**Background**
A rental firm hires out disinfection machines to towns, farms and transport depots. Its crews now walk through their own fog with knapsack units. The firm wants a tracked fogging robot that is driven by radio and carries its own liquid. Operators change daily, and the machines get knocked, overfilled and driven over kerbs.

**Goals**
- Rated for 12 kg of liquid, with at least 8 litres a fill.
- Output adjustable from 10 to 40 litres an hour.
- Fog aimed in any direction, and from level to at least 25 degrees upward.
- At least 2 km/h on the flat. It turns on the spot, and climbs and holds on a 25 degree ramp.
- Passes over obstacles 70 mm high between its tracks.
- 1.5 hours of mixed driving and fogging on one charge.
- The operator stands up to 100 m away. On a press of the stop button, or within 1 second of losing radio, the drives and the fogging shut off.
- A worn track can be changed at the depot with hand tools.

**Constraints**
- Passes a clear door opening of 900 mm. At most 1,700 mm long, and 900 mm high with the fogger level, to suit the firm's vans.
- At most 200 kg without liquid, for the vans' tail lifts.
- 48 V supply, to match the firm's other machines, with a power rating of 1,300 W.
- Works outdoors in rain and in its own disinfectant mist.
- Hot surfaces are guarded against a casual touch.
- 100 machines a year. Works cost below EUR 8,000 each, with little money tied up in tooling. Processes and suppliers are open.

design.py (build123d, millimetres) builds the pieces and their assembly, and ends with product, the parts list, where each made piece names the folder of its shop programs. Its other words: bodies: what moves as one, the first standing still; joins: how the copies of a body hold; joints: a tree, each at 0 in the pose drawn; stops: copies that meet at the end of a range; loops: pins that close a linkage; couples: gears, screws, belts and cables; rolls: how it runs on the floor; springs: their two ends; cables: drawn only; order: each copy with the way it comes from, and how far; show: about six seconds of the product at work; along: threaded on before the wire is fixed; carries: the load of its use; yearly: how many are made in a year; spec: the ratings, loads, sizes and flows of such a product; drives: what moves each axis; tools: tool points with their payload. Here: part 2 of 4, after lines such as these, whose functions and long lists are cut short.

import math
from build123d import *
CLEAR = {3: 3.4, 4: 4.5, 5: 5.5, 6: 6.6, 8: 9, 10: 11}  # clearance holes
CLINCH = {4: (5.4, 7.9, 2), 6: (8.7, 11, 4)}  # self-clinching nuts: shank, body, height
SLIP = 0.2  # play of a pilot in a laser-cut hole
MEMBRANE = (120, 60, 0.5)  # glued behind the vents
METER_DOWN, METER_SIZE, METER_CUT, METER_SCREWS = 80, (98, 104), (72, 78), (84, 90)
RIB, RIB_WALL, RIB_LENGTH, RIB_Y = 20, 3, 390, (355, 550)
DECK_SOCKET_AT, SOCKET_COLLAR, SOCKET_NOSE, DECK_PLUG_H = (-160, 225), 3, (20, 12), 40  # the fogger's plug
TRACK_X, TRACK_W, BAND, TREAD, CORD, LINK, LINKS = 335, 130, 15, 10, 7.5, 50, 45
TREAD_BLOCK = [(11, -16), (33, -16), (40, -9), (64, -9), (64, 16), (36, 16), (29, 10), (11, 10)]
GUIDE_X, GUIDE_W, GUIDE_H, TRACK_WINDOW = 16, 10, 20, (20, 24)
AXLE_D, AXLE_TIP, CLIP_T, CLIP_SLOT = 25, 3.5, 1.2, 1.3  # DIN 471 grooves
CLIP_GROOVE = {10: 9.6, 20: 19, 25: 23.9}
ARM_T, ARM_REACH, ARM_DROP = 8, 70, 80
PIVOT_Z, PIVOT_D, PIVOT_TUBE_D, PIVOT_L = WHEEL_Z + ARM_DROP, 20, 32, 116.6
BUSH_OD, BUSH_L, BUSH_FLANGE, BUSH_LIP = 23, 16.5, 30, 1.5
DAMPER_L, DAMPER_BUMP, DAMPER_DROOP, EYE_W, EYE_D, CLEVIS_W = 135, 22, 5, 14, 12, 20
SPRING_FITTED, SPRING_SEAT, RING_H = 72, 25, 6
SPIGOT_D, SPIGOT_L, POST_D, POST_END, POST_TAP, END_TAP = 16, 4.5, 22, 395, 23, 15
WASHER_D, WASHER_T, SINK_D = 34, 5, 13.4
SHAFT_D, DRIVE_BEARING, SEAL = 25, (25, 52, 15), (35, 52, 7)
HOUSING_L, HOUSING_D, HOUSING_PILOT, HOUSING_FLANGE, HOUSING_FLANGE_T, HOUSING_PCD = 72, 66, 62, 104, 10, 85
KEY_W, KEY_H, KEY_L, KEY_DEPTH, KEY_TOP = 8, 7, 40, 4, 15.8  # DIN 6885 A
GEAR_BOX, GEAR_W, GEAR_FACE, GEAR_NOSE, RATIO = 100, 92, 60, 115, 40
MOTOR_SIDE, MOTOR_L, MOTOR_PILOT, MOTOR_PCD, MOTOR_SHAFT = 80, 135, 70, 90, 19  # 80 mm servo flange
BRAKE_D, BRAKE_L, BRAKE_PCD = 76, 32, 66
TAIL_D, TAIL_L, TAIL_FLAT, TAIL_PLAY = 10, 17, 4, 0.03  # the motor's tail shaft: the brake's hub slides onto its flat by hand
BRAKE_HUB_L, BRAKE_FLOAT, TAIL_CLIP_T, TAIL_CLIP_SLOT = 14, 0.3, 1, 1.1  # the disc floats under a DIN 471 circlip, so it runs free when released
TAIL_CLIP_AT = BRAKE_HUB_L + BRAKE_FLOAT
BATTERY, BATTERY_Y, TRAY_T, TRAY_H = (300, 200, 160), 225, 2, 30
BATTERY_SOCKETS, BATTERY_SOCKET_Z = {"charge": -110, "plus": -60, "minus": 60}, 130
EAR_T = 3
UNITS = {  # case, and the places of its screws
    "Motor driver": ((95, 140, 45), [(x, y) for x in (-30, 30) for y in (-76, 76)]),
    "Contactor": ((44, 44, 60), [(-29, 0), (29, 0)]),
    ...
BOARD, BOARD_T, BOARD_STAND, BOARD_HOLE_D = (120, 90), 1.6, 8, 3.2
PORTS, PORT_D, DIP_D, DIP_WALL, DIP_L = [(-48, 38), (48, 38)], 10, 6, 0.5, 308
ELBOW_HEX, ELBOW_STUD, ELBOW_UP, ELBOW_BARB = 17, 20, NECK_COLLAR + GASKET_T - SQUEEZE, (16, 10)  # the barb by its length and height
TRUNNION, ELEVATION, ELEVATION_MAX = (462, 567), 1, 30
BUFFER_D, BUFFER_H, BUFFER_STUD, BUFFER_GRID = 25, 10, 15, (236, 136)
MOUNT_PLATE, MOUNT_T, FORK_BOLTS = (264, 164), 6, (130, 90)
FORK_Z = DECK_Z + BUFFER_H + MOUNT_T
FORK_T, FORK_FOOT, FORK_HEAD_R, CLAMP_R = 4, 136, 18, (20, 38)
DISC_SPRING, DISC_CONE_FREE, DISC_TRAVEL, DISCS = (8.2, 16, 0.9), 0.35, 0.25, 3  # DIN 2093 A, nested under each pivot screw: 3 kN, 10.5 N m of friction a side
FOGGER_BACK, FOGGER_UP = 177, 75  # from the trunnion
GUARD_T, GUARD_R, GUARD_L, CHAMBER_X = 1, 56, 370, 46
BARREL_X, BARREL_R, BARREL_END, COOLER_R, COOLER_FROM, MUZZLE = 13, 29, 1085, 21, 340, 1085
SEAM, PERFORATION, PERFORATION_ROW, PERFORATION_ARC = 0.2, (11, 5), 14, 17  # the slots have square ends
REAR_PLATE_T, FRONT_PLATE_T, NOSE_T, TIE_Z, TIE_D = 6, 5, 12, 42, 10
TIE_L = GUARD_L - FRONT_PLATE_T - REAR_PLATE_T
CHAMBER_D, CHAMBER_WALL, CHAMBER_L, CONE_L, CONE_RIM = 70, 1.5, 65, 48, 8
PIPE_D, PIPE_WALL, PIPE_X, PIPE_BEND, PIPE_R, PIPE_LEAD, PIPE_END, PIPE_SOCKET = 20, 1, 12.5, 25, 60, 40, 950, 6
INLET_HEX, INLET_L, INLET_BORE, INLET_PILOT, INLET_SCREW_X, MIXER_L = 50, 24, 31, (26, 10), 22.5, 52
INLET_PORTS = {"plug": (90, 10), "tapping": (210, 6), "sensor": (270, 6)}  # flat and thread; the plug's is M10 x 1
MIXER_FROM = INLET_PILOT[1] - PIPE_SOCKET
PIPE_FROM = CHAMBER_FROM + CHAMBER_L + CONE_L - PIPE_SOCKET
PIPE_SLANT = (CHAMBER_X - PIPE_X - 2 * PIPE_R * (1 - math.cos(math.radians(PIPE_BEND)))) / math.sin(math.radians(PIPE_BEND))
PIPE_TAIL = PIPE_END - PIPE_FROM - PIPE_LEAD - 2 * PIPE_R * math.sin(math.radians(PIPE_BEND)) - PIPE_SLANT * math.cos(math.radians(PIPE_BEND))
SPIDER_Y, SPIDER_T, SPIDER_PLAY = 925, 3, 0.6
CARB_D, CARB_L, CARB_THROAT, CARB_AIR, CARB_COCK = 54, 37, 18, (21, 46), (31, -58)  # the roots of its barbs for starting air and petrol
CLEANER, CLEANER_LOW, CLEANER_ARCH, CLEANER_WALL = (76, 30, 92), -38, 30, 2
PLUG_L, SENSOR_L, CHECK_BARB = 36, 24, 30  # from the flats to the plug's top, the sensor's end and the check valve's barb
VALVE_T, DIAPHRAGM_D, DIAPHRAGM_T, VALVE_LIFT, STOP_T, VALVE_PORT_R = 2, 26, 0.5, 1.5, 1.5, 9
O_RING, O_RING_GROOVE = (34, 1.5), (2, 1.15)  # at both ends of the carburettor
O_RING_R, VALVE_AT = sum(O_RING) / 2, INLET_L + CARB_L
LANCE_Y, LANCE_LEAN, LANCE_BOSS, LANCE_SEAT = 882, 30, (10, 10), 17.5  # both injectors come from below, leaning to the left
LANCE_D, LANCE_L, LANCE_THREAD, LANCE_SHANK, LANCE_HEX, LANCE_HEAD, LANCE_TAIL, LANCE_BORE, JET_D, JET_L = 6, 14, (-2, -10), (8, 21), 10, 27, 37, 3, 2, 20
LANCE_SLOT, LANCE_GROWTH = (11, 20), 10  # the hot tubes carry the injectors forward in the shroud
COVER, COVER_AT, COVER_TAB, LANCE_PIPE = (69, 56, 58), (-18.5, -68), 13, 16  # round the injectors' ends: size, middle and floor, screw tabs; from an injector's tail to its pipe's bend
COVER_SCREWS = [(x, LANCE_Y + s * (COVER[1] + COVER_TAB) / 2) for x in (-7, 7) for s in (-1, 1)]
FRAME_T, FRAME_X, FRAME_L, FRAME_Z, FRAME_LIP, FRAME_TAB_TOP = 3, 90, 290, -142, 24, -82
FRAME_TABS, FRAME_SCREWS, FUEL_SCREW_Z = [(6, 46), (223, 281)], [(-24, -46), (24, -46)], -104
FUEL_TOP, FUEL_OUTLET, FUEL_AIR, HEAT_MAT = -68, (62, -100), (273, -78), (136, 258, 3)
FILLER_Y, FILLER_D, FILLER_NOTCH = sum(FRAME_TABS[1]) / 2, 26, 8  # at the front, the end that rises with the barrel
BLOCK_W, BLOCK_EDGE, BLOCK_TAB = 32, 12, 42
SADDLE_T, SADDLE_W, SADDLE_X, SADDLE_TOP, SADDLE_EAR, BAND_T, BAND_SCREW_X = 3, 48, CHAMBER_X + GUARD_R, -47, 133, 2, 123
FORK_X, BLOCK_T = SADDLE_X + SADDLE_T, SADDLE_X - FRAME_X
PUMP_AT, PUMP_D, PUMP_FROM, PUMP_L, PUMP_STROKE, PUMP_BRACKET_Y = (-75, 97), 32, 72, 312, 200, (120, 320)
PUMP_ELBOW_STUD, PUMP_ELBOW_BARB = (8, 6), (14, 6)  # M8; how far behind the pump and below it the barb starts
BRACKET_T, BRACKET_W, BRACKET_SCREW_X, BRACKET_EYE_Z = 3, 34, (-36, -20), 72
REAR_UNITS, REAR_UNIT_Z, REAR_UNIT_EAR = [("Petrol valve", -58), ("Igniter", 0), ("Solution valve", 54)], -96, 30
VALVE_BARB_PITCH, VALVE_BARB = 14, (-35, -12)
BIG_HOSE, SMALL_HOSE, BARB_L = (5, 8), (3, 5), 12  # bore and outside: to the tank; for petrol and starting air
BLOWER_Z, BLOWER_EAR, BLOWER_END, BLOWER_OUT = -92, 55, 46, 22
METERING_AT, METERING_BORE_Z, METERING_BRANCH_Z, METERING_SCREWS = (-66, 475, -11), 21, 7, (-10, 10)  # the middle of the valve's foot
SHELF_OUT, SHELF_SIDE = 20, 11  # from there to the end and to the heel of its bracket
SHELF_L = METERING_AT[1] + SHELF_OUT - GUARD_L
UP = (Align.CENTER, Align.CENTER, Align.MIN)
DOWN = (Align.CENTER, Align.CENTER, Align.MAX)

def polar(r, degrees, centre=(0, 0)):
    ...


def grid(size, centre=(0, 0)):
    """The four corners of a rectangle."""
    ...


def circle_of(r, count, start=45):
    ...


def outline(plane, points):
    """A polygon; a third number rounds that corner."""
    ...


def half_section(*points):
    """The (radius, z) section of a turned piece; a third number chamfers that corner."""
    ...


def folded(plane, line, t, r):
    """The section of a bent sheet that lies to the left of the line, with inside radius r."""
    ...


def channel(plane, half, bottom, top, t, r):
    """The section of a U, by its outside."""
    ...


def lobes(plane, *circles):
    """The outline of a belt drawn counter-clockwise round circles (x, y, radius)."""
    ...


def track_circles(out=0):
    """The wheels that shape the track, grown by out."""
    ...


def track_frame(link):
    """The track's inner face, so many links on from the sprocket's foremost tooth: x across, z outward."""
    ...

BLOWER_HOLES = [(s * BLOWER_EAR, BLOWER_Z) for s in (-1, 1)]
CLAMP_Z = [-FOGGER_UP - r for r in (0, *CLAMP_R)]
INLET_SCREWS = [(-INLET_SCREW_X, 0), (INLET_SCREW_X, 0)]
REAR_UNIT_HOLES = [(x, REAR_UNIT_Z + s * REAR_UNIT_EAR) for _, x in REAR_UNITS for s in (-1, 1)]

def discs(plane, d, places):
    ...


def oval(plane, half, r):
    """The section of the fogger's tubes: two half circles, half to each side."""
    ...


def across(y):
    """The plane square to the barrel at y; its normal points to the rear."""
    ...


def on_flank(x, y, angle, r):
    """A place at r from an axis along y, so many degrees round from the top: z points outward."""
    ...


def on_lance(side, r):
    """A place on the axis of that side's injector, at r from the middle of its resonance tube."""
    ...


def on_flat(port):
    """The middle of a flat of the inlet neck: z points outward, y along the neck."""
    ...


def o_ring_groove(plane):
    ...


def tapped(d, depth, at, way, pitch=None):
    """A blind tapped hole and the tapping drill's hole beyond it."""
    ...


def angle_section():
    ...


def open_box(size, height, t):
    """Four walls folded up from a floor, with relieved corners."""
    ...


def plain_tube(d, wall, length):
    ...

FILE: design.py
def make_fork():
    """The ends of its curved slots stop the barrel."""
    high, half, knee = TRUNNION[1] - FORK_Z, FORK_FOOT / 2, 20
    with BuildPart() as fork:
        extrude(channel(Plane.XZ, FORK_X + FORK_T, 0, high + FORK_HEAD_R, FORK_T, FORK_T), half, both=True)
        with BuildSketch(Plane.YZ):
            add(lobes(Plane.XY, (0, high, FORK_HEAD_R), (10 - half, knee, 10), (half - 10, knee, 10)))
            Rectangle(FORK_FOOT, 2 * knee)
            with Locations((0, high)):
                Circle((8 + SLIP) / 2, mode=Mode.SUBTRACT)
            for r in CLAMP_R:
                SlotArc(Edge.make_three_point_arc(*[polar(r, a * ELEVATION_MAX - 90, (0, high)) for a in (0, 0.5, 1)]), 8 + SLIP, mode=Mode.SUBTRACT)
        extrude(amount=2 * FORK_X, both=True, mode=Mode.INTERSECT)
        extrude(discs(Plane.XY, CLEAR[6], grid(FORK_BOLTS)), FORK_T, mode=Mode.SUBTRACT)
    return fork.part


def make_saddle():
    ear = [(SADDLE_EAR, SADDLE_TOP), (SADDLE_X, SADDLE_TOP), (SADDLE_X, FRAME_Z)]
    with BuildPart() as saddle:
        extrude(folded(Plane.XZ, ear + [(-x, z) for x, z in ear[::-1]], SADDLE_T, SADDLE_T), SADDLE_W / 2, both=True)
        extrude(discs(Plane.YZ, CLEAR[8], [(0, z) for z in CLAMP_Z]), SADDLE_EAR, both=True, mode=Mode.SUBTRACT)
        extrude(discs(Plane.XY.offset(SADDLE_TOP), CLINCH[6][0], [(-BAND_SCREW_X, 0), (BAND_SCREW_X, 0)]), -SADDLE_T, mode=Mode.SUBTRACT)
    return saddle.part


def make_band():
    ear = [(-SADDLE_EAR, SADDLE_TOP), (-SADDLE_X - SLIP, SADDLE_TOP), (-SADDLE_X - SLIP, GUARD_R)]
    with BuildPart() as band:
        extrude(folded(Plane.XZ, ear + [(-x, z) for x, z in ear[::-1]], BAND_T, 2 * BAND_T), SADDLE_W / 2, both=True)
        extrude(discs(Plane.XY.offset(SADDLE_TOP), CLEAR[6], [(-BAND_SCREW_X, 0), (BAND_SCREW_X, 0)]), BAND_T, mode=Mode.SUBTRACT)
    return band.part


def make_fogger_frame():
    """It holds the petrol tank; the engine is screwed to its rear wall, and the guard lies in its front wall."""
    half, rear, front, top = FRAME_X - 3 * FRAME_T, FRAME_TABS[0][0], FRAME_TABS[1][1], CLAMP_Z[0] + BLOCK_EDGE
    with BuildPart() as sides:
        extrude(channel(across(front), FRAME_X, FRAME_Z, top, FRAME_T, FRAME_T), front - rear)
        with BuildSketch(Plane.YZ):  # a low lip, with tabs for the petrol tank and the clamp block
            for start, end, high in ((rear, front, FRAME_Z + FRAME_LIP), *[(*tab, FRAME_TAB_TOP) for tab in FRAME_TABS], (FOGGER_BACK - BLOCK_TAB / 2, FOGGER_BACK + BLOCK_TAB / 2, top)):
                with Locations(((start + end) / 2, high)):
                    Rectangle(end - start, high - FRAME_Z + 1, align=(Align.CENTER, Align.MAX))
        extrude(amount=FRAME_X + 1, both=True, mode=Mode.INTERSECT)
    with BuildPart() as frame:
        extrude(folded(Plane.YZ, [(-FRAME_T, -36), (-FRAME_T, FRAME_Z), (FRAME_L, FRAME_Z), (FRAME_L, -49)], FRAME_T, FRAME_T), half, both=True)
        add(sides.part)
        extrude(oval(across(FRAME_L), CHAMBER_X, GUARD_R), FRAME_T, mode=Mode.SUBTRACT)
        with BuildSketch(Plane.XZ):
            with Locations((0, -TIE_Z + 7)):
                SlotCenterToCenter(14, 14, rotation=90)  # room for the tie rod's screw
            with Locations(*FRAME_SCREWS):
                Circle(CLEAR[6] / 2)
            with Locations(*REAR_UNIT_HOLES):
                Circle(CLINCH[4][0] / 2)
        extrude(amount=FRAME_T, mode=Mode.SUBTRACT)
        with BuildSketch(Plane.YZ), Locations((FILLER_Y, FRAME_TAB_TOP)):
            RectangleRounded(FILLER_D, 2 * FILLER_NOTCH, 5)  # room for the petrol tank's filler
        extrude(amount=-FRAME_X, mode=Mode.SUBTRACT)
        extrude(discs(across(FRAME_L), CLINCH[4][0], BLOWER_HOLES), FRAME_T, mode=Mode.SUBTRACT)
        extrude(discs(Plane.YZ, CLEAR[6], [(sum(tab) / 2, FUEL_SCREW_Z) for tab in FRAME_TABS]), FRAME_X, both=True, mode=Mode.SUBTRACT)
    return frame.part


def make_clamp_block():
    """Welded to the frame's side; the pivot screw and both clamp screws go into it."""
    with BuildPart() as block:
        with BuildSketch():
            with Locations((0, (CLAMP_Z[0] + CLAMP_Z[-1]) / 2)):
                RectangleRounded(BLOCK_W, CLAMP_R[-1] + 2 * BLOCK_EDGE, 4)
            with Locations(*[(0, z) for z in CLAMP_Z]):
                Circle(4, mode=Mode.SUBTRACT)  # M8
        extrude(amount=BLOCK_T)
    return block.part


# ---------------------------------------------------------------- fogger
def rolled_tube(half, r, rear, front, perforated=False):
    """An oval tube rolled from sheet, with its seam underneath; staggered slots run round both flanks."""
    with BuildPart() as tube:
        extrude(oval(across(front), half, r), front - rear)
        extrude(oval(across(front), half, r - GUARD_T), front - rear, mode=Mode.SUBTRACT)
        with Locations((0, (rear + front) / 2, -r)):
            Box(SEAM, front - rear, 4 * GUARD_T, mode=Mode.SUBTRACT)
        if perforated:
            count, rows, step = int(math.pi * r / PERFORATION_ARC), int((front - rear - 36) / PERFORATION_ROW) + 1, math.degrees(PERFORATION_ARC / r)
            places = [(rear + 14 + row * PERFORATION_ROW, 90 + (k - (count - row % 2 - 1) / 2) * step) for row in range(rows) for k in range(count - row % 2)]
            with Locations(*[on_flank(s * half, y, angle, r) for s in (-1, 1) for y, angle in places if s > 0 or abs(y - LANCE_Y - LANCE_GROWTH / 2) > LANCE_SLOT[1] or angle < 180 - LANCE_LEAN - step]):
                Box(*PERFORATION, 4 * GUARD_T, mode=Mode.SUBTRACT)
        if front > LANCE_Y:  # slots for the injectors, in the left flank and in the underside
            y, lean = LANCE_Y + LANCE_GROWTH / 2, math.radians(LANCE_LEAN)
            for place, width in ((on_flank(-half, y, 180 - LANCE_LEAN, r), LANCE_SLOT[0]), (Pos(PIPE_X - r * math.tan(lean), y, -r), LANCE_SLOT[0] / math.cos(lean))):
                with Locations(place):
                    Box(width, LANCE_SLOT[1], 4 * GUARD_T, mode=Mode.SUBTRACT)
    return tube.part


def make_body_guard():
    with BuildPart() as guard:
        add(rolled_tube(CHAMBER_X, GUARD_R, 0, GUARD_L, True))
        extrude(discs(Plane.XY.offset(GUARD_R), CLINCH[4][0], [(x, y) for x in BRACKET_SCREW_X for y in PUMP_BRACKET_Y]), -GUARD_T, mode=Mode.SUBTRACT)
    return guard.part


def make_barrel_guard():
    with BuildPart() as guard:
        add(rolled_tube(BARREL_X, BARREL_R, GUARD_L, BARREL_END, True))
        extrude(discs(Plane.XY.offset(-BARREL_R), CLINCH[4][0], COVER_SCREWS), GUARD_T, mode=Mode.SUBTRACT)
    return guard.part


def make_cooling_tube():
    return rolled_tube(BARREL_X, COOLER_R, COOLER_FROM, MUZZLE)


def make_nose_ring():
    with BuildPart() as ring:
        extrude(oval(across(BARREL_END), BARREL_X, BARREL_R - GUARD_T - SLIP / 2), NOSE_T)
        extrude(oval(across(BARREL_END), BARREL_X, COOLER_R + SLIP / 2), NOSE_T, mode=Mode.SUBTRACT)
    return ring.part


def air_holes(angles):
    """Cooling air enters round the chambers."""
    return [(s * x, z) for s in (-1, 1) for x, z in (polar(45, a, (CHAMBER_X, 0)) for a in angles)]


def make_front_plate():
    plane = across(GUARD_L)
    with BuildPart() as plate:
        extrude(oval(plane, CHAMBER_X, GUARD_R - GUARD_T - SLIP / 2), FRONT_PLATE_T)
        extrude(oval(plane, BARREL_X, COOLER_R + SLIP / 2), FRONT_PLATE_T, mode=Mode.SUBTRACT)
        for d, places in ((CLEAR[6], [(0, -TIE_Z), (0, TIE_Z)]), (9, air_holes(range(-80, 81, 20)))):
            extrude(discs(plane, d, places), FRONT_PLATE_T, mode=Mode.SUBTRACT)
    return plate.part


def make_valve_bracket():
    """The metering valve stands on the outside of one leg, near x = 0."""
    with BuildPart() as bracket:
        extrude(angle_section(), SHELF_L, dir=(1, 0, 0))
        extrude(discs(Plane.XY, CLEAR[4], [(SHELF_OUT + y, SHELF_SIDE) for y in METERING_SCREWS]), RIB_WALL, mode=Mode.SUBTRACT)
    return bracket.part


def make_rear_plate():
    """A cool bulkhead: it carries the inlet necks, and screens the petrol fittings from the chambers."""
    plane = across(REAR_PLATE_T)
    with BuildPart() as plate:
        extrude(oval(plane, CHAMBER_X, GUARD_R - GUARD_T - SLIP / 2), REAR_PLATE_T)
        for d, places in ((CLEAR[6], [(0, -TIE_Z), (0, TIE_Z)]), (8, air_holes(range(-40, 81, 20))), (INLET_PILOT[0] + SLIP, [(-CHAMBER_X, 0), (CHAMBER_X, 0)]), (6, FRAME_SCREWS)):  # M6
            extrude(discs(plane, d, places), REAR_PLATE_T, mode=Mode.SUBTRACT)
    return plate.part


def make_tie_rod():
    with BuildPart() as rod:
        Cylinder(TIE_D / 2, TIE_L, align=UP)
        add([tapped(6, END_TAP, (0, 0, 0), (0, 0, 1)), tapped(6, END_TAP, (0, 0, TIE_L), (0, 0, -1))], mode=Mode.SUBTRACT)
    return rod.part


def make_mixing_tube():
    """Its thin wall is the only metal between the fire and the inlet neck: 12 W pass at 600 C."""
    return plain_tube(PIPE_D, PIPE_WALL, MIXER_L)


def make_chamber():
    return plain_tube(CHAMBER_D, CHAMBER_WALL, CHAMBER_L)


def make_chamber_cone():
    r, pilot, pipe, throat = CHAMBER_D / 2, CHAMBER_D / 2 - CHAMBER_WALL - SLIP / 2, (PIPE_D + SLIP) / 2, CONE_L - PIPE_SOCKET
    with BuildPart() as cone:
        revolve(half_section((pilot - 2, -4), (pilot, -4, 0.5), (pilot, 0), (r, 0), (r, CONE_RIM), (pipe + 2, throat), (pipe + 2, CONE_L), (pipe, CONE_L), (pipe, throat), (PIPE_D / 2 - PIPE_WALL, throat), (PIPE_D / 2 - PIPE_WALL, throat - 1), (pilot - 2, CONE_RIM)), Axis.Z)
    return cone.part


def resonance_tube(side):
    """It leaves its cone along y and steps toward the middle of the barrel."""
    with BuildPart() as tube:
        with BuildLine() as path:
            run = Line((0, 0), (0, PIPE_LEAD))
            for angle, length in ((PIPE_BEND, PIPE_SLANT), (-PIPE_BEND, PIPE_TAIL)):
                bend = JernArc(run @ 1, run % 1, PIPE_R, side * angle)
                run = Line(bend @ 1, bend @ 1 + (bend % 1) * length)
        with BuildSketch(Plane.XZ):
            Circle(PIPE_D / 2)
            Circle(PIPE_D / 2 - PIPE_WALL, mode=Mode.SUBTRACT)
        sweep(path=path.wire())
        with Locations(Pos(-side * CHAMBER_X, -PIPE_FROM) * on_lance(side, 0)):
            Cylinder((LANCE_BOSS[0] + SLIP) / 2, PIPE_D, align=UP, mode=Mode.SUBTRACT)
    return tube.part


def make_resonance_tube():
    return resonance_tube(1)


def make_left_resonance_tube():
    return resonance_tube(-1)


def make_injector_boss():
    return make_ring(LANCE_D, *LANCE_BOSS)  # M6


def make_tube_spider():
    """It centres both resonance tubes in the cooling tube. It is welded to the left one only; the right one slides in it as it warms."""
    reach = COOLER_R - GUARD_T - 0.4
    with BuildPart() as spider:
        with BuildSketch():
            SlotCenterToCenter(2 * PIPE_X, PIPE_D + 7)
            SlotOverall(2 * (BARREL_X + reach), 6)
            SlotOverall(2 * reach, 6, rotation=90)
            for x, play in ((-PIPE_X, SLIP), (PIPE_X, SPIDER_PLAY)):
                with Locations((x, 0)):
                    Circle((PIPE_D + play) / 2, mode=Mode.SUBTRACT)
        extrude(amount=SPIDER_T)
    return spider.part


def make_inlet_neck():
    """Its flats take the spark plug, the pressure sensor and the tank's tapping, each open to a straight socket."""
    (d, length), bore, socket, throat = INLET_PILOT, INLET_BORE / 2, (PIPE_D + SLIP) / 2, PIPE_D / 2 - PIPE_WALL
    with BuildPart() as neck:
        extrude(hexagon(INLET_HEX), INLET_L)
        revolve(half_section((0, -length), (d / 2, -length, 0.5), (d / 2, 0), (0, 0)), Axis.Z)
        revolve(half_section((0, -length), (socket, -length), (socket, -MIXER_FROM), (throat, -MIXER_FROM), (throat, 0), (bore, bore - throat), (bore, INLET_L), (0, INLET_L)), Axis.Z, mode=Mode.SUBTRACT)
        extrude(o_ring_groove(Plane.XY.offset(INLET_L)), -O_RING_GROOVE[1], mode=Mode.SUBTRACT)
        add([tapped(4, END_TAP, (*p, INLET_L), (0, 0, -1)) for p in INLET_SCREWS], mode=Mode.SUBTRACT)
        for port, (_, size) in INLET_PORTS.items():
            extrude(discs(on_flat(port), size, [(0, 0)]), throat - INLET_HEX / 2, mode=Mode.SUBTRACT)
    return neck.part


def valve_disc(d, t, port=0):
    """A disc of the inlet valve, with a ring of ports."""
    with BuildPart() as disc:
        with BuildSketch():
            Circle(d / 2)
            Circle(1.6, mode=Mode.SUBTRACT)
            if port:
                with PolarLocations(VALVE_PORT_R, 8):
                    Circle(port / 2, mode=Mode.SUBTRACT)
        extrude(amount=t)
    return disc.part


def make_valve_plate():
    with BuildPart() as plate:
        add(valve_disc(CARB_D, VALVE_T, 4.5))
        extrude(discs(Plane.XY, CLEAR[4], INLET_SCREWS), VALVE_T, mode=Mode.SUBTRACT)
    return plate.part


def make_diaphragm():
    return valve_disc(DIAPHRAGM_D, DIAPHRAGM_T)


def make_diaphragm_stop():
    return valve_disc(DIAPHRAGM_D, STOP_T, 3)


def make_injector():
    """Screwed into a resonance tube's boss from below; its jet stands in the exhaust."""
    r, root, bore, (shank, neck), tail = LANCE_D / 2, LANCE_D / 2 - 0.7, LANCE_BORE / 2, LANCE_SHANK, BIG_HOSE[0] / 2
    with BuildPart() as nozzle:
        extrude(hexagon(LANCE_HEX, neck), LANCE_HEAD - neck)
        revolve(half_section((0, -LANCE_L), (root, -LANCE_L, 0.3), (root, LANCE_THREAD[1]), (r, LANCE_THREAD[1]), (r, LANCE_THREAD[0]), (root, LANCE_THREAD[0]), (root, 0),
                             (shank / 2, 0), (shank / 2, neck), (tail, neck), (tail, LANCE_TAIL, 0.5), (0, LANCE_TAIL)), Axis.Z)
        revolve(half_section((0, -LANCE_L), (JET_D / 2, -LANCE_L), (JET_D / 2, JET_L - LANCE_L - 0.6 * (bore - JET_D / 2)), (bore, JET_L - LANCE_L), (bore, LANCE_TAIL), (0, LANCE_TAIL)), Axis.Z, mode=Mode.SUBTRACT)
    return nozzle.part


def make_injector_cover():
    """It hangs under the barrel, round the injectors' ends; their pipes leave through notches in its rear wall."""
    (width, length, high), (middle, low), t = COVER, COVER_AT, GUARD_T
    rear, front, tab = LANCE_Y - length / 2, LANCE_Y + length / 2, -BARREL_R - t
    with BuildPart() as cover:
        add(Pos(middle, LANCE_Y, low) * open_box((width, length), high, t))
        extrude(oval(across(front + 1), BARREL_X, BARREL_R + SLIP), length + 2, mode=Mode.SUBTRACT)
        with Locations((0, LANCE_Y, -BARREL_R)):
            Box(2 * BARREL_X + 2, length + 2, 10, mode=Mode.SUBTRACT)  # frees the screw tabs' bends
        extrude(folded(Plane.YZ, [(rear - COVER_TAB, tab), (rear, tab), (rear, low), (front, low), (front, tab), (front + COVER_TAB, tab)], t, t), BARREL_X, both=True)
        extrude(discs(Plane.XY.offset(tab), CLEAR[4], COVER_SCREWS), t, mode=Mode.SUBTRACT)
        with BuildSketch(Plane.XY.offset(low)):
            with Locations((middle, LANCE_Y)), GridLocations(PERFORATION_ROW, 10, 4, 4):
                Rectangle(*PERFORATION)
        extrude(amount=t, mode=Mode.SUBTRACT)
        with BuildSketch(Plane.YZ.offset(middle - width / 2)):
            with Locations((LANCE_Y, low + high / 2)), GridLocations(PERFORATION_ROW, 10, 3, 5):
                Rectangle(*PERFORATION)
        extrude(amount=t, mode=Mode.SUBTRACT)
        for s in (-1, 1):
            pipe = on_lance(s, LANCE_SEAT + LANCE_TAIL + LANCE_PIPE).position
            with Locations((pipe.X, rear, pipe.Z - 4)):
                Box(8, 4 * t, high, align=UP, mode=Mode.SUBTRACT)
    return cover.part


def make_pump_bracket():
    foot = BRACKET_SCREW_X[1] + 8
    with BuildPart() as bracket:
        extrude(folded(Plane.XZ, [(PUMP_AT[0] + 4, BRACKET_EYE_Z + 7), (PUMP_AT[0] + 4, GUARD_R), (foot, GUARD_R)], BRACKET_T, BRACKET_T), BRACKET_W / 2, both=True)
        extrude(discs(Plane.XY.offset(GUARD_R), CLEAR[4], [(x, 0) for x in BRACKET_SCREW_X]), BRACKET_T, mode=Mode.SUBTRACT)
        extrude(discs(Plane.YZ, CLEAR[6], [(0, BRACKET_EYE_Z)]), PUMP_AT[0], mode=Mode.SUBTRACT)
    return bracket.part


# ---------------------------------------------------------------- bought: fasteners and bearings
SCREW_HEADS = {"ISO4762": {4: (7, 4), 5: (8.5, 5), 8: (13, 8)}, "ISO7380": {3: (5.7, 1.65), 4: (7.6, 2.2), 5: (9.5, 2.75), 6: (10.5, 3.3)}}
HEXAGONS = {3: 5.5, 6: 10, 8: 13, 10: 16}


def hexagon(flats, z=0):
    with BuildSketch(Plane.XY.offset(z)) as shape:
        RegularPolygon(flats / 2, 6, major_radius=False)
    return shape.sketch


def make_screw(standard, d, length):
    with BuildPart() as screw:
        Cylinder(d / 2, length, align=DOWN)
        if standard == "ISO4017":
            extrude(hexagon(HEXAGONS[d]), 0.65 * d)
        elif standard == "ISO10642":
            Cone(d / 2, SINK_D / 2, (SINK_D - d) / 2, align=DOWN)
            extrude(hexagon(4), -2.5, mode=Mode.SUBTRACT)
        else:
            head, high = SCREW_HEADS[standard][d]
            Cylinder(head / 2, high, align=UP)
            fillet(screw.edges().group_by(Axis.Z)[-1], (0.8 if standard == "ISO7380" else 0.1) * high)
            extrude(hexagon(0.62 * d, high), -0.55 * high, mode=Mode.SUBTRACT)
    return screw.part


def make_flange_bolt():
    with BuildPart() as bolt:
        extrude(hexagon(15), 9.2)
        revolve(half_section((0, -20), (5, -20, 1), (5, 0), (11.15, 0), (11.15, 1.5), (7.5, 3.1), (0, 3.1)), Axis.Z)
    return bolt.part


def make_nut(d, high, flats=None):
    with BuildPart() as nut:
        extrude(hexagon(flats or HEXAGONS[d]), high)
        Cylinder(d / 2, high, align=UP, mode=Mode.SUBTRACT)
    return nut.part


def make_clinch_nut(d):
    shank, body, high = CLINCH[d]
    with BuildPart() as nut:
        revolve(half_section((d / 2, -0.9), (shank / 2, -0.9), (shank / 2, 0), (body / 2, 0), (body / 2, high), (d / 2, high)), Axis.Z)
    return nut.part


SHOULDER_SCREW_D = 8  # shoulder diameter, h8
SHOULDER_SCREW_L = 20  # shoulder length, +0.25 / 0
SHOULDER_SCREW_M = 6  # thread, major diameter
SHOULDER_SCREW_PITCH = 1  # thread pitch
SHOULDER_SCREW_B = 11  # thread length below the shoulder, neck included
SHOULDER_SCREW_NECK = 4.58  # neck diameter between thread and shoulder
SHOULDER_SCREW_NECKW = 2.6  # neck length, without thread
SHOULDER_SCREW_RELIEF = 2  # grinding relief under the head, where the shoulder doesn't guide
SHOULDER_SCREW_HEAD = 13  # head diameter
SHOULDER_SCREW_K = 5.5  # head height
SHOULDER_SCREW_HEX = 4  # hexagon socket, across flats
SHOULDER_SCREW_SOCKET = 3.3  # socket depth


def make_shoulder_screw_screw():
    down = (Align.CENTER, Align.CENTER, Align.MAX)
    with BuildPart() as screw:
        with Locations((0, 0, SHOULDER_SCREW_L + SHOULDER_SCREW_K)):
            Cylinder(SHOULDER_SCREW_HEAD / 2, SHOULDER_SCREW_K, align=down)
        chamfer(screw.edges().group_by(Axis.Z)[-1], 0.04 * SHOULDER_SCREW_HEAD)
        with BuildSketch(Plane.XY.offset(SHOULDER_SCREW_L + SHOULDER_SCREW_K)):
            RegularPolygon(SHOULDER_SCREW_HEX / 2, 6, major_radius=False)
        extrude(amount=-SHOULDER_SCREW_SOCKET, mode=Mode.SUBTRACT)
        with Locations((0, 0, SHOULDER_SCREW_L)):
            Cylinder(0.47 * SHOULDER_SCREW_D, SHOULDER_SCREW_RELIEF, align=down)
        with Locations((0, 0, SHOULDER_SCREW_L - SHOULDER_SCREW_RELIEF)):
            Cylinder(SHOULDER_SCREW_D / 2, SHOULDER_SCREW_L - SHOULDER_SCREW_RELIEF, align=down)  # the ground shoulder
        chamfer(screw.edges().group_by(Axis.Z)[0], 0.03 * SHOULDER_SCREW_D)
        Cylinder(SHOULDER_SCREW_NECK / 2, SHOULDER_SCREW_NECKW, align=down)
        with Locations((0, 0, -SHOULDER_SCREW_NECKW)):
            Cylinder(SHOULDER_SCREW_M / 2, SHOULDER_SCREW_B - SHOULDER_SCREW_NECKW, align=down)  # the thread, at its major diameter
        chamfer(screw.edges().group_by(Axis.Z)[0], 0.6 * SHOULDER_SCREW_PITCH)
    return screw.part


def make_standoff():
    with BuildPart() as standoff:
        extrude(hexagon(5.5), BOARD_STAND)
        Cylinder(1.5, 6, align=DOWN)
        extrude(discs(Plane.XY.offset(BOARD_STAND), 3, [(0, 0)]), -6, mode=Mode.SUBTRACT)
    return standoff.part


def make_ring(bore, d, width):
    return plain_tube(d, (d - bore) / 2, width)


def make_bearing_ring(bore, d, width, edge=(0, 0)):
    """edge: the chamfers of its bore and of its outside."""
    inner, outer = ([c] if c else [] for c in edge)
    with BuildPart() as ring:
        revolve(half_section((bore / 2, 0, *inner), (d / 2, 0, *outer), (d / 2, width, *outer), (bore / 2, width, *inner)), Axis.Z)
    return ring.part


def make_circlip(d):
    inner = CLIP_GROOVE[d] / 2
    with BuildPart() as clip:
        with BuildSketch():
            with Locations((0, 0.5)):
                Circle(inner + 2.1)
            with Locations((0, -inner - 1.2)):
                RectangleRounded(11.6, 4.6, 1.5)
            Circle(inner, mode=Mode.SUBTRACT)
            Rectangle(3.6, d, align=(Align.CENTER, Align.MAX), mode=Mode.SUBTRACT)
            with Locations((-3.8, -inner - 1.4), (3.8, -inner - 1.4)):
                Circle(1, mode=Mode.SUBTRACT)
        extrude(amount=CLIP_T)
    return clip.part


def make_disc_spring():
    """As it sits, pressed down by its working travel."""
    (bore, d, t), cone = DISC_SPRING, DISC_CONE_FREE - DISC_TRAVEL
    with BuildPart() as disc:
        revolve(half_section((d / 2, 0), (d / 2, t), (bore / 2, t + cone), (bore / 2, cone)), Axis.Z)
    return disc.part


def make_bush():
    r = PIVOT_D / 2
    with BuildPart() as bush:
        revolve(half_section((r, BUSH_LIP - BUSH_L), (BUSH_OD / 2, BUSH_LIP - BUSH_L, 0.6), (BUSH_OD / 2, 0), (BUSH_FLANGE / 2, 0), (BUSH_FLANGE / 2, BUSH_LIP), (r, BUSH_LIP, 0.4)), Axis.Z)
    return bush.part


def make_shaft_seal():
    r, out, w = SEAL[0] / 2, SEAL[1] / 2, SEAL[2]
    with BuildPart() as seal:
        revolve(half_section((out, 0, 0.6), (out, w, 0.6), (out - 2.4, w), (out - 2.4, 2), (r + 2.1, 2), (r + 2.1, 5.4), (r + 1, 5.4), (r, 3.8), (r + 1.4, 1.8), (r + 1.5, 0)), Axis.Z)
    return seal.part


def make_o_ring():
    with BuildPart() as ring:
        Torus(O_RING_R, O_RING[1] / 2)
    return ring.part


def make_key():
    with BuildPart() as key:
        with BuildSketch():
            SlotOverall(KEY_L, KEY_W)
        extrude(amount=KEY_H)
    return key.part


def make_buffer():
    with BuildPart() as buffer:
        Cylinder(BUFFER_D / 2, BUFFER_H, align=UP)
        with Locations((0, 0, BUFFER_H / 2)):
            Cylinder(3, BUFFER_H + 2 * BUFFER_STUD)
    return buffer.part


# ---------------------------------------------------------------- bought: track, dampers and geared motors
def make_track():
    """A corded rubber ring: two staggered rows of tread blocks, two rows of guide lugs, and windows for the sprocket between them."""
    with BuildPart() as block:
        extrude(outline(Plane.XY.offset(BAND - 3), TREAD_BLOCK), TREAD + 4, taper=14)
    with BuildPart() as lug:
        extrude(outline(Plane.YZ, [(-13, 3), (-5, -GUIDE_H), (5, -GUIDE_H), (13, 3)]), GUIDE_W / 2, both=True)
    with BuildPart() as track:
        extrude(lobes(Plane.YZ, *track_circles(BAND)), TRACK_W / 2, both=True)
        extrude(lobes(Plane.YZ, *track_circles()), TRACK_W / 2, both=True, mode=Mode.SUBTRACT)
        with Locations(*[track_frame(k + turn / 360) * Rot(0, 0, turn) for k in range(LINKS) for turn in (0, 180)]):
            add(block.part)
        extrude(lobes(Plane.YZ, *track_circles(BAND + TREAD)), TRACK_W, both=True, mode=Mode.INTERSECT)
        with Locations(*[track_frame(k + 0.5) * Pos(s * GUIDE_X, 0, 0) for k in range(LINKS) for s in (-1, 1)]):
            add(lug.part)
        with Locations(*[track_frame(k) * Pos(0, 0, BAND / 2) for k in range(LINKS)]):
            Box(*TRACK_WINDOW, 2 * BAND, mode=Mode.SUBTRACT)
    return track.part


def make_damper_rod():
    """Its clevis pin lies along y at the origin."""
    with BuildPart() as rod:
        extrude(outline(Plane.XZ, [(-10, -10, 9), (10, -10, 9), (10, SPRING_SEAT - 3), (-10, SPRING_SEAT - 3)]), CLEVIS_W / 2, both=True)
        Box(30, ARM_T + 2 * SLIP, 36, mode=Mode.SUBTRACT)
        extrude(discs(Plane.XZ, 8 + SLIP, [(0, 0)]), CLEVIS_W, both=True, mode=Mode.SUBTRACT)
        revolve(half_section((0, SPRING_SEAT - 3), (18, SPRING_SEAT - 3), (18, SPRING_SEAT), (12, SPRING_SEAT), (12, SPRING_SEAT + 4, 1), (4, SPRING_SEAT + 4), (4, 80), (8, 80), (8, 88), (0, 88)), Axis.Z)
    return rod.part


def make_damper_body():
    with BuildPart() as body:
        with Locations((0, 0, DAMPER_L)):
            Cylinder(9, EYE_W - 3, rotation=(90, 0, 0))
            Cylinder(8, EYE_W, rotation=(90, 0, 0))
        revolve(half_section((4.04, 62), (11, 62, 1), (11, 121, 1), (5, 122), (5, 128), (0, 128), (0, 88 + DAMPER_BUMP), (8.04, 88 + DAMPER_BUMP), (8.04, 80 - DAMPER_DROOP), (4.04, 80 - DAMPER_DROOP)), Axis.Z)
        extrude(discs(Plane.XZ, EYE_D, [(0, DAMPER_L)]), EYE_W, both=True, mode=Mode.SUBTRACT)
    return body.part


def make_preload_ring():
    with BuildPart() as ring:
        add(make_ring(22, 36, RING_H))
        extrude(discs(Plane.XY, 4, circle_of(18, 6)), RING_H, mode=Mode.SUBTRACT)
    return ring.part


def make_gearbox_case():
    """The output runs along z and its flange faces +z; the motor stands toward -x."""
    with BuildPart() as case:
        with BuildSketch():
            RectangleRounded(GEAR_BOX, GEAR_BOX, 14)
        extrude(amount=GEAR_W / 2, both=True)
        Cylinder(GEAR_BOX / 2 - 1, GEAR_FACE, align=UP)
        extrude(discs(Plane.YZ, 70, [(0, 0)]), 12 - GEAR_NOSE)  # planetary stages
        with BuildSketch(Plane.YZ.offset(-GEAR_NOSE)):
            RectangleRounded(MOTOR_SIDE, MOTOR_SIDE, 6)
        extrude(amount=12)
        Cylinder(20.05, 2 * GEAR_FACE, mode=Mode.SUBTRACT)
        Cylinder(37, 60.4, mode=Mode.SUBTRACT)
        for d, depth in ((MOTOR_PILOT + 0.05, 4), (30.1, GEAR_NOSE - 30)):
            extrude(discs(Plane.YZ.offset(-GEAR_NOSE), d, [(0, 0)]), depth, mode=Mode.SUBTRACT)
        extrude(discs(Plane.YZ.offset(35.95 - GEAR_NOSE), 52.1, [(0, 0)]), 20.1, mode=Mode.SUBTRACT)  # room for the planet carrier
        extrude(discs(Plane.YZ.offset(-GEAR_NOSE), 5, circle_of(MOTOR_PCD / 2, 4)), 12, mode=Mode.SUBTRACT)
        extrude(discs(Plane.XY.offset(GEAR_FACE), 8, circle_of(HOUSING_PCD / 2, 4)), -18, mode=Mode.SUBTRACT)
    return case.part


def make_gearbox_output():
    r, end = SHAFT_D / 2, GEAR_W / 2
    with BuildPart() as output:
        revolve(half_section((r, -end), (20, -end), (20, -30), (24, -30), (24, 14), (36, 18), (36, 30), (20, 30), (20, end), (r, end, 1)), Axis.Z)
        Box(KEY_TOP, KEY_W, GEAR_W, align=(Align.MIN, Align.CENTER, Align.CENTER), mode=Mode.SUBTRACT)
    return output.part


def motor_key(start, end):
    """DIN 6885, 6 x 6, on the motor's shaft."""
    with BuildPart() as key:
        with Locations((MOTOR_SHAFT / 2 - 0.5, 0, start)):
            Box(6, 6, end - start, align=UP)
    return key.part


def make_gearbox_input():
    """Along z from the motor's face to the bevel pinion."""
    with BuildPart() as shaft:
        revolve(half_section((0, 34), (MOTOR_SHAFT / 2, 34), (MOTOR_SHAFT / 2, 6), (15, 6), (15, 36), (26, 36), (26, 56), (15, 56), (15, GEAR_NOSE - 38), (10, GEAR_NOSE - 25), (0, GEAR_NOSE - 25)), Axis.Z)
        add(motor_key(0, 34), mode=Mode.SUBTRACT)
    return shaft.part


def make_motor_stator():
    """Its face lies on z = 0, the shaft points to +z."""
    with BuildPart() as stator:
        with BuildSketch():
            RectangleRounded(MOTOR_SIDE, MOTOR_SIDE, 6)
        extrude(amount=-MOTOR_L)
        with BuildSketch(Plane.XY.offset(-8)):
            with Locations(*grid((MOTOR_SIDE, MOTOR_SIDE))):
                RectangleRounded(28, 28, 5)
        extrude(amount=-MOTOR_L, mode=Mode.SUBTRACT)  # room for the screws
        Cylinder(MOTOR_PILOT / 2, 3, align=UP)
        with Locations((0, -MOTOR_SIDE / 2, 25 - MOTOR_L)):
            Box(36, 20, 26)  # sockets for phases and Hall sensors
        revolve(half_section((0, 3), (9.55, 3), (9.55, -17.8), (22.5, -17.8), (22.5, 17.8 - MOTOR_L), (5.05, 17.8 - MOTOR_L), (5.05, -MOTOR_L), (0, -MOTOR_L)), Axis.Z, mode=Mode.SUBTRACT)
        extrude(discs(Plane.XY, CLEAR[5], circle_of(MOTOR_PCD / 2, 4)), -8, mode=Mode.SUBTRACT)
        extrude(discs(Plane.XY.offset(-MOTOR_L), 4, circle_of(BRAKE_PCD / 2, 3, 90)), 11, mode=Mode.SUBTRACT)
    return stator.part


def make_motor_rotor():
    r, groove, clip, end = (TAIL_D - TAIL_PLAY) / 2, CLIP_GROOVE[TAIL_D] / 2, -MOTOR_L - TAIL_CLIP_AT, -MOTOR_L - TAIL_L
    with BuildPart() as rotor:
        revolve(half_section((0, 32), (MOTOR_SHAFT / 2, 32, 1), (MOTOR_SHAFT / 2, -18), (22, -18), (22, 18 - MOTOR_L), (r, 18 - MOTOR_L),
                             (r, clip), (groove, clip), (groove, clip - TAIL_CLIP_SLOT), (r, clip - TAIL_CLIP_SLOT), (r, end, 0.5), (0, end)), Axis.Z)
        add(motor_key(8, 30))
        with Locations((0, TAIL_FLAT - TAIL_PLAY, -MOTOR_L)):
            Box(TAIL_D, 2, TAIL_L, align=(Align.CENTER, Align.MIN, Align.MAX), mode=Mode.SUBTRACT)  # the flat that drives the brake
    return rotor.part


def make_brake_body():
    screws = circle_of(BRAKE_PCD / 2, 3, 90)
    with BuildPart() as body:
        revolve(half_section((9.5, 5.6), (BRAKE_D / 2, 5.6), (BRAKE_D / 2, BRAKE_L, 0.8), (9.5, BRAKE_L)), Axis.Z)
        extrude(discs(Plane.XY, 7, screws), 6)
        with Locations((0, -BRAKE_D / 2, BRAKE_L - 12)):
            Box(14, 8, 12)  # keyed socket
        extrude(discs(Plane.XY, 4.3, screws), BRAKE_L, mode=Mode.SUBTRACT)
    return body.part


def make_brake_disc():
    with BuildPart() as disc:
        revolve(half_section((TAIL_D / 2, 0.05, 0.5), (28.5, 0.05), (28.5, 5.5), (9, 5.5), (9, BRAKE_HUB_L), (TAIL_D / 2, BRAKE_HUB_L)), Axis.Z)
        with Locations((0, TAIL_FLAT, 1)):
            Box(8, 2, BRAKE_HUB_L - 1, align=(Align.CENTER, Align.MIN, Align.MIN))
    return disc.part

def make_tail_circlip():
    inner = CLIP_GROOVE[TAIL_D] / 2
    with BuildPart() as clip:
        with BuildSketch():
            with Locations((0, 0.4)):
                Circle(inner + 1.4)
            with Locations((0, -inner - 0.6)):
                RectangleRounded(8.4, 3.8, 1.2)
            Circle(inner, mode=Mode.SUBTRACT)
            Rectangle(2.4, TAIL_D, align=(Align.CENTER, Align.MAX), mode=Mode.SUBTRACT)
            with Locations((-2.7, -inner - 1.1), (2.7, -inner - 1.1)):
                Circle(0.75, mode=Mode.SUBTRACT)
        extrude(amount=TAIL_CLIP_T)
    return clip.part


# ---------------------------------------------------------------- bought: electrics
def make_battery():
    with BuildPart() as battery:
        Box(*BATTERY, align=UP)
        fillet(battery.edges(), 5)
        with Locations(*[(x, BATTERY[1] / 2, BATTERY_SOCKET_Z) for x in BATTERY_SOCKETS.values()]):
            Box(28, 20, 16)  # keyed sockets
    return battery.part


def make_unit(name):
    """A potted or finned case on a plate with screw ears; its sockets face up."""
    (x, y, z), screws = UNITS[name]
    with BuildPart() as unit:
        with BuildSketch():
            RectangleRounded(max(x, 2 * max(p[0] for p in screws) + 12), max(y, 2 * max(p[1] for p in screws) + 12), 3)
        extrude(amount=EAR_T)
        Box(x, y, z - 4, align=UP)
        with Locations((0, 0, z - 4)):
            Box(x - 6, min(y - 6, 38), 4, align=UP)  # row of sockets
            if y > 100:
                with GridLocations(8, 92, 11, 2):
                    Box(2, 44, 4, align=UP)  # fins
        extrude(discs(Plane.XY, CLEAR[4], screws), EAR_T, mode=Mode.SUBTRACT)
    return unit.part


def make_meter_case():
    with BuildPart() as case:
        with BuildSketch():
            RectangleRounded(*METER_SIZE, 9)
        extrude(amount=14)
        fillet(case.edges().group_by(Axis.Z)[-1], 3)
        with BuildSketch():
            RectangleRounded(METER_CUT[0] - 1, METER_CUT[1] - 1, 3)
        extrude(amount=-28)
        with Locations((0, 3, 14)):
            Box(76, 80, 3, align=DOWN, mode=Mode.SUBTRACT)
        with Locations((0, 3, 11)):
            Box(79, 83, 2, align=UP, mode=Mode.SUBTRACT)  # the bezel holds the glass
        extrude(discs(Plane.XY, 4, grid(METER_SCREWS)), 9, mode=Mode.SUBTRACT)
    return case.part


def make_meter_glass():
    with BuildPart() as glass:
        with Locations((0, 3, 11)):
            Box(79, 83, 2, align=UP)
    return glass.part


def panel_body(d, collar, high, deep):
    """A threaded barrel behind a collar that seats on z = 0."""
    with BuildPart() as body:
        revolve(half_section((0, -deep), (d / 2 - 1, -deep), (d / 2 - 1, -14), (d / 2, -13), (d / 2, 0), (collar / 2, 0), (collar / 2, high, min(1.2, high / 2)), (0, high)), Axis.Z)
    return body.part


def make_stop_body():
    with BuildPart() as body:
        add(panel_body(22, 29.5, 8, 47))
        revolve(half_section((0, -8), (8.05, -8), (8.05, 2), (6.05, 2), (6.05, 8), (0, 8)), Axis.Z, mode=Mode.SUBTRACT)
    return body.part


def make_stop_head():
    with BuildPart() as head:
        revolve(outline(Plane.XZ, [(0, -3), (8, -3), (8, 2), (6, 2), (6, 14), (16, 14, 1.5), (16, 27, 7), (0, 27)]), Axis.Z)
    return head.part


def make_key_switch():
    with BuildPart() as switch:
        add(panel_body(22, 28, 7, 45))
        extrude(lobes(Plane.YZ, (0, 6, 4), (0, 26, 10)), 1, both=True)  # the key
        extrude(discs(Plane.YZ, 5, [(0, 30)]), 1, both=True, mode=Mode.SUBTRACT)
    return switch.part


def make_start_button():
    with BuildPart() as button:
        add(panel_body(16, 18, 2, 26))
        Cylinder(6, 5, align=UP)
    return button.part


def make_charge_socket():
    with BuildPart() as socket:
        add(panel_body(16, 19, 9, 20))
        extrude(discs(Plane.XY.offset(9), 13.2, [(0, 0)]), -8, mode=Mode.SUBTRACT)
        extrude(discs(Plane.XY, 2, [(-3.8, 0), (3.8, 0)]), 7)
    return socket.part


def make_socket_cap():
    with BuildPart() as cap:
        revolve(half_section((9.2, 1, 0.5), (11.5, 1), (11.5, 11, 1), (0, 11), (0, 9), (9.2, 9)), Axis.Z)  # 3% under the collar
    return cap.part


def make_aerial():
    with BuildPart() as aerial:
        add(panel_body(16, 46, 15, 18))
    return aerial.part


def make_vent_membrane():
    with BuildPart() as membrane:
        with BuildSketch():
            RectangleRounded(*MEMBRANE[:2], 8)
        extrude(amount=MEMBRANE[2])
    return membrane.part


def make_deck_socket():
    with BuildPart() as socket:
        add(panel_body(22, 28, SOCKET_COLLAR, 20))
        Cylinder(SOCKET_NOSE[0] / 2, SOCKET_NOSE[1], align=UP)
    return socket.part


def make_deck_plug():
    r, floor = SOCKET_NOSE[0] / 2, SOCKET_NOSE[1]
    with BuildPart() as plug:
        revolve(half_section((r, SOCKET_COLLAR + 1), (14, SOCKET_COLLAR + 1, 1), (14, 18, 1), (11, 18), (11, DECK_PLUG_H, 3), (0, DECK_PLUG_H), (0, floor), (r, floor)), Axis.Z)
    return plug.part


# ---------------------------------------------------------------- bought: the fogger's fittings
def barb(at, way, length=BARB_L, hose=BIG_HOSE):
    r = hose[0] / 2
    with BuildPart() as tail:
        revolve(half_section((0.7 * r, -1), (r, -1), (r, length - 5), (1.2 * r, length - 5), (0.9 * r, length), (0.7 * r, length)), Axis.Z)
    return Plane(at, z_dir=way).location * tail.part


def make_tank_elbow():
    (length, high), socket = ELBOW_BARB, DIP_D / 2 + 0.03
    with BuildPart() as elbow:
        extrude(hexagon(ELBOW_HEX), high + 7)
        Cylinder(PORT_D / 2, ELBOW_STUD, align=DOWN)
        add(barb((0, ELBOW_HEX / 2, high), (0, 1, 0), length))
        revolve(half_section((0, -ELBOW_STUD), (socket, -ELBOW_STUD), (socket, 0), (2, 0), (2, high + 2), (0, high + 2)), Axis.Z, mode=Mode.SUBTRACT)
        extrude(discs(Plane.XZ, 3, [(0, high)]), -ELBOW_HEX / 2 - 1, mode=Mode.SUBTRACT)
    return elbow.part


def make_carburettor():
    """Its outlet lies on y = 0 and the diaphragm shuts its air inlet; starting air from above and petrol from below enter between them."""
    middle, (air_x, air_z), (cock_x, cock_z), bore = -CARB_L / 2, CARB_AIR, CARB_COCK, INLET_BORE / 2
    with BuildPart() as carb:
        with Locations((0, middle, 66)):
            Box(48, CARB_L - 2, 20)  # valve cover
        fillet(carb.edges(), 5)
        with Locations((0, middle, 23)):
            Box(2 * air_x, CARB_L - 4, 66)
        with Locations((34, middle, -7)):
            Box(36, CARB_L - 4, 8)
        extrude(discs(Plane.XZ, CARB_D, [(0, 0)]), CARB_L)
        revolve(Pos(cock_x, middle) * half_section((0, -8), (10, -8), (10, -34, 2), (6, -34), (6, cock_z, 2), (0, cock_z)), Axis((cock_x, middle, 0), (0, 0, 1)))
        add([barb((cock_x, middle, cock_z), (0, 0, -1), hose=SMALL_HOSE), *[barb((s * air_x, middle, air_z), (s, 0, 0), hose=SMALL_HOSE) for s in (-1, 1)]])
        revolve(outline(Plane.XY, [(0, 0), (0, -CARB_L), (bore, -CARB_L), (bore, 10 - CARB_L), (CARB_THROAT / 2, middle - 2), (CARB_THROAT / 2, middle + 2), (bore, 0)]), Axis.Y, mode=Mode.SUBTRACT)
        extrude(discs(Plane.YZ, 2, [(middle, air_z)]), air_x, both=True, mode=Mode.SUBTRACT)
        extrude(discs(Plane.XY, 1.5, [(0, middle)]), air_z, mode=Mode.SUBTRACT)  # the starting air's jet
        extrude(o_ring_groove(across(-CARB_L)), -O_RING_GROOVE[1], mode=Mode.SUBTRACT)
        extrude(discs(Plane.XZ, CLEAR[4], INLET_SCREWS), CARB_L, mode=Mode.SUBTRACT)
    return carb.part


def make_air_cleaner():
    """An arched box; two screws pass through sleeves in it, and clamp it with valve plate and carburettor to the inlet neck."""
    half, top = CLEANER[0] / 2, CLEANER_LOW + CLEANER[2]
    arch = lambda wall: outline(across(-wall), [(wall - half, CLEANER_LOW + wall, 8), (half - wall, CLEANER_LOW + wall, 8), (half - wall, top - wall, CLEANER_ARCH), (wall - half, top - wall, CLEANER_ARCH)])
    with BuildPart() as cleaner:
        extrude(arch(0), CLEANER[1])
        fillet(cleaner.edges().group_by(Axis.Y)[0], 3)
        extrude(arch(CLEANER_WALL), CLEANER[1] - 2 * CLEANER_WALL, mode=Mode.SUBTRACT)
        extrude(discs(Plane.XZ, 9, INLET_SCREWS), CLEANER[1])
        extrude(discs(Plane.XZ, CLEAR[4], INLET_SCREWS), CLEANER[1], mode=Mode.SUBTRACT)
        extrude(discs(Plane.XZ, DIAPHRAGM_D, [(0, 0)]), CLEANER_WALL, mode=Mode.SUBTRACT)
        with Locations((0, -CLEANER[1] / 2, CLEANER_LOW)), GridLocations(12, 0, 5, 1):
            Box(6, 16, 3 * CLEANER_WALL, mode=Mode.SUBTRACT)  # air intake
    return cleaner.part


def make_pressure_sensor():
    with BuildPart() as sensor:
        extrude(hexagon(12), 8)
        revolve(half_section((0, -8), (3, -8), (3, 0), (5.5, 0), (5.5, SENSOR_L, 1), (0, SENSOR_L)), Axis.Z)
    return sensor.part


def make_spark_plug():
    with BuildPart() as plug:
        extrude(hexagon(14), 9)
        revolve(half_section((0, -12), (1, -12), (1, -9), (5, -9), (5, PLUG_L - 6), (2, PLUG_L - 6), (2, PLUG_L), (0, PLUG_L)), Axis.Z)
    return plug.part


def make_check_valve():
    with BuildPart() as valve:
        extrude(hexagon(10), CHECK_BARB + 6)
        Cylinder(3, 8, align=DOWN)
        add(barb((0, 5, CHECK_BARB), (0, 1, 0)))
        extrude(discs(Plane.XY.offset(-8), 3, [(0, 0)]), CHECK_BARB + 10, mode=Mode.SUBTRACT)
        extrude(discs(Plane.XZ, 2.5, [(0, CHECK_BARB)]), -6, mode=Mode.SUBTRACT)
    return valve.part


def wall_foot(width):
    """The plate by which a unit hangs on the fogger frame's rear wall."""
    with BuildPart() as foot:
        with BuildSketch(Plane.XZ):
            RectangleRounded(width, 2 * REAR_UNIT_EAR + 12, 4)
            with GridLocations(0, 2 * REAR_UNIT_EAR, 1, 2):
                Circle(CLEAR[4] / 2, mode=Mode.SUBTRACT)
        extrude(amount=EAR_T)
    return foot.part


def make_solenoid_valve(barbs, hose):
    """Its inlet and its outlets stand side by side at the rear, its coil above them."""
    width, (tip, z) = barbs * VALVE_BARB_PITCH + 2, VALVE_BARB
    places = [((k - (barbs - 1) / 2) * VALVE_BARB_PITCH, z) for k in range(barbs)]
    with BuildPart() as valve:
        add(wall_foot(width))
        with Locations((0, -14, z)):
            Box(width, 24, 20)
        extrude(discs(Plane.XY.offset(z + 10), 22, [(0, -15)]), 24)
        add([barb((x, -26, z), (0, -1, 0), -26 - tip, hose) for x, _ in places])
        extrude(discs(across(-12), 0.7 * hose[0], places), 16, mode=Mode.SUBTRACT)
        with Locations((0, -12, z)):
            Box(width - 6, 6, 6, mode=Mode.SUBTRACT)
    return valve.part


def make_igniter():
    with BuildPart() as igniter:
        add(wall_foot(36))
        with Locations((0, -16, 8)):
            Box(36, 28, 30)
    return igniter.part


def make_start_pump():
    with BuildPart() as pump:
        with BuildSketch(Plane.XZ):
            RectangleRounded(2 * BLOWER_EAR + 12, 24, 4)
            with GridLocations(2 * BLOWER_EAR, 0, 2, 1):
                Circle(CLEAR[4] / 2, mode=Mode.SUBTRACT)
        extrude(amount=-EAR_T)
        extrude(discs(Plane.YZ, 40, [(BLOWER_OUT, 0)]), BLOWER_END, both=True)
        add([barb((s * BLOWER_END, BLOWER_OUT, FUEL_AIR[1] - BLOWER_Z), (s, 0, 0), hose=SMALL_HOSE) for s in (-1, 1)])
    return pump.part


def make_petrol_tank():
    """It has no vent: its cap seals, and the air that lifts the petrol comes in through a non-return valve."""
    half, low, high = FRAME_X - FRAME_T, FRAME_Z + FRAME_T, FUEL_TOP
    filler = Plane((10 - half, FILLER_Y, high - 10), z_dir=(-1, 0, 0.6))
    inserts = [(sum(tab) / 2, FUEL_SCREW_Z) for tab in FRAME_TABS]
    with BuildPart() as tank:
        with Locations((0, FRAME_L / 2 - 1, low)):
            Box(2 * half, FRAME_L - 14, high - low, align=UP)
        fillet(tank.edges(), 8)
        extrude(discs(filler, FILLER_D, [(0, 0)]), 26)
        extrude(discs(filler.offset(26), 36, [(0, 0)]), 14)
        with Locations((0, FRAME_L / 2 - 1, low + 2.5)):
            Box(2 * half - 5, FRAME_L - 24, high - low - 5, align=UP, mode=Mode.SUBTRACT)
        for s in (-1, 1):
            extrude(discs(Plane.YZ.offset(s * half), 14, inserts), -s * 14)
            extrude(discs(Plane.YZ.offset(s * half), 6, inserts), -s * 12, mode=Mode.SUBTRACT)
        add([barb((-half, *at), (-1, 0, 0), hose=SMALL_HOSE) for at in (FUEL_OUTLET, FUEL_AIR)])
    return tank.part


def make_heat_mat():
    with BuildPart() as mat:
        Box(*HEAT_MAT, align=UP)
    return mat.part


def make_pump_barrel():
    """Along z from its closed end; its lugs point to +y."""
    r, drop = PUMP_D / 2, PUMP_AT[1] - BRACKET_EYE_Z
    lugs = [y - PUMP_FROM for y in PUMP_BRACKET_Y]
    with BuildPart() as barrel:
        revolve(half_section((0, 0), (r + 1, 0, 2), (r + 1, 14), (r, 14), (r, PUMP_L, 2), (0, PUMP_L)), Axis.Z)
        with Locations(*[(0, 0, z) for z in lugs]):
            Cylinder(r + 1, 26)
            Box(8, drop + 7, 26, align=(Align.CENTER, Align.MIN, Align.CENTER))
        revolve(half_section((0, 90), (r - 1, 90), (r - 1, 100 + PUMP_STROKE), (4.05, 100 + PUMP_STROKE), (4.05, PUMP_L), (0, PUMP_L)), Axis.Z, mode=Mode.SUBTRACT)
        extrude(discs(Plane.YZ, 6, [(drop, z) for z in lugs]), 4, both=True, mode=Mode.SUBTRACT)
        Cylinder(PUMP_ELBOW_STUD[0] / 2, PUMP_ELBOW_STUD[1] + 2, align=UP, mode=Mode.SUBTRACT)
    return barrel.part


def make_pump_elbow():
    """Its stud points to +z, its barb to +y."""
    (d, stud), (back, down) = PUMP_ELBOW_STUD, PUMP_ELBOW_BARB
    with BuildPart() as elbow:
        with Locations((0, 0, -back)):
            Box(2 * down, 2 * down, 2 * down)
        fillet(elbow.edges(), 3)
        extrude(hexagon(14), -5)
        extrude(discs(Plane.XY.offset(stud), d, [(0, 0)]), -stud - back)
        add(barb((0, down, -back), (0, 1, 0), hose=SMALL_HOSE))
        extrude(discs(Plane.XY.offset(stud), 3, [(0, 0)]), -stud - back - 2, mode=Mode.SUBTRACT)
        extrude(discs(Plane.XZ, 2, [(0, -back)]), -down, mode=Mode.SUBTRACT)
    return elbow.part


def make_pump_plunger():
    r = PUMP_D / 2 - 1.05
    with BuildPart() as plunger:
        revolve(half_section((0, 90), (r, 90), (r, 100), (4, 100), (4, PUMP_L + 2), (12, PUMP_L + 2, 1), (12, PUMP_L + 72, 3), (0, PUMP_L + 72)), Axis.Z)
    return plunger.part


def make_metering_valve():
    """It stands on z = 0; its bore runs along y, and branches to an outlet for each injector."""
    with BuildPart() as valve:
        Box(18, 36, 32, align=UP)
        add([barb((0, s * 18, z), (0, s, 0)) for s, z in ((-1, METERING_BORE_Z), (1, METERING_BORE_Z), (1, METERING_BRANCH_Z))])
        extrude(discs(across(18), 3, [(0, METERING_BRANCH_Z)]), 3, mode=Mode.SUBTRACT)
        extrude(discs(Plane.XY.offset(METERING_BORE_Z), 3.5, [(0, 15)]), METERING_BRANCH_Z - METERING_BORE_Z - 2, mode=Mode.SUBTRACT)
        extrude(discs(Plane.XZ, 3, [(0, METERING_BORE_Z)]), 18, both=True, mode=Mode.SUBTRACT)
        revolve(half_section((0, 25), (5.05, 25), (5.05, 29), (3.05, 29), (3.05, 32), (0, 32)), Axis.Z, mode=Mode.SUBTRACT)
        extrude(discs(Plane.XY, 4, [(0, y) for y in METERING_SCREWS]), 9, mode=Mode.SUBTRACT)
    return valve.part


def make_metering_lever():
    with BuildPart() as lever:
        revolve(half_section((0, 25.05), (5, 25.05), (5, 29), (3, 29), (3, 34), (0, 34)), Axis.Z)
        extrude(lobes(Plane.XY.offset(33), (0, 0, 7), (0, 42, 5)), 7)
    return lever.part


# ---------------------------------------------------------------- where each copy goes, what it moves with, and in which order
# Screws without a lock nut go in with medium threadlocker, except the clamp screws of elevation and tensioner, the spark plugs and the injectors.
X, Y, Z = Vector(1, 0, 0), Vector(0, 1, 0), Vector(0, 0, 1)
SIDES, LIFT = {"left": -1, "right": 1}, 300 * Z
PLACES, BODIES, JOINS = {}, {"hull": []}, []
JOINTS, STOPS, LOOPS, COUPLES, SPRINGS, DRIVES = [], [], [], [], [], []
FOGGER = Pos(0, *TRUNNION) * Rot(ELEVATION, 0, 0) * Pos(0, -FOGGER_BACK, FOGGER_UP)


def put(piece, place, body="hull"):
    PLACES.setdefault(piece, []).append(place)
    BODIES.setdefault(body, []).append(name := f"{piece}-{len(PLACES[piece])}")
    return name


def copies(piece, shape):
    return [place * shape for place in PLACES[piece]]


def facing(at, z, x=None):
    return Plane(at, x_dir=x, z_dir=z).location


def outward(s, x, at):
    """On side s, at x from the middle: z points outward and x forward."""
    return facing((s * x, *at), s * X, Y)


def point(place, x=0, y=0, z=0):
    return [round(v, 3) for v in (place * Pos(x, y, z)).position]


def way_of(place, way=Z):
    return Vector(*[round(v, 6) for v in (place * Pos(way)).position - place.position])
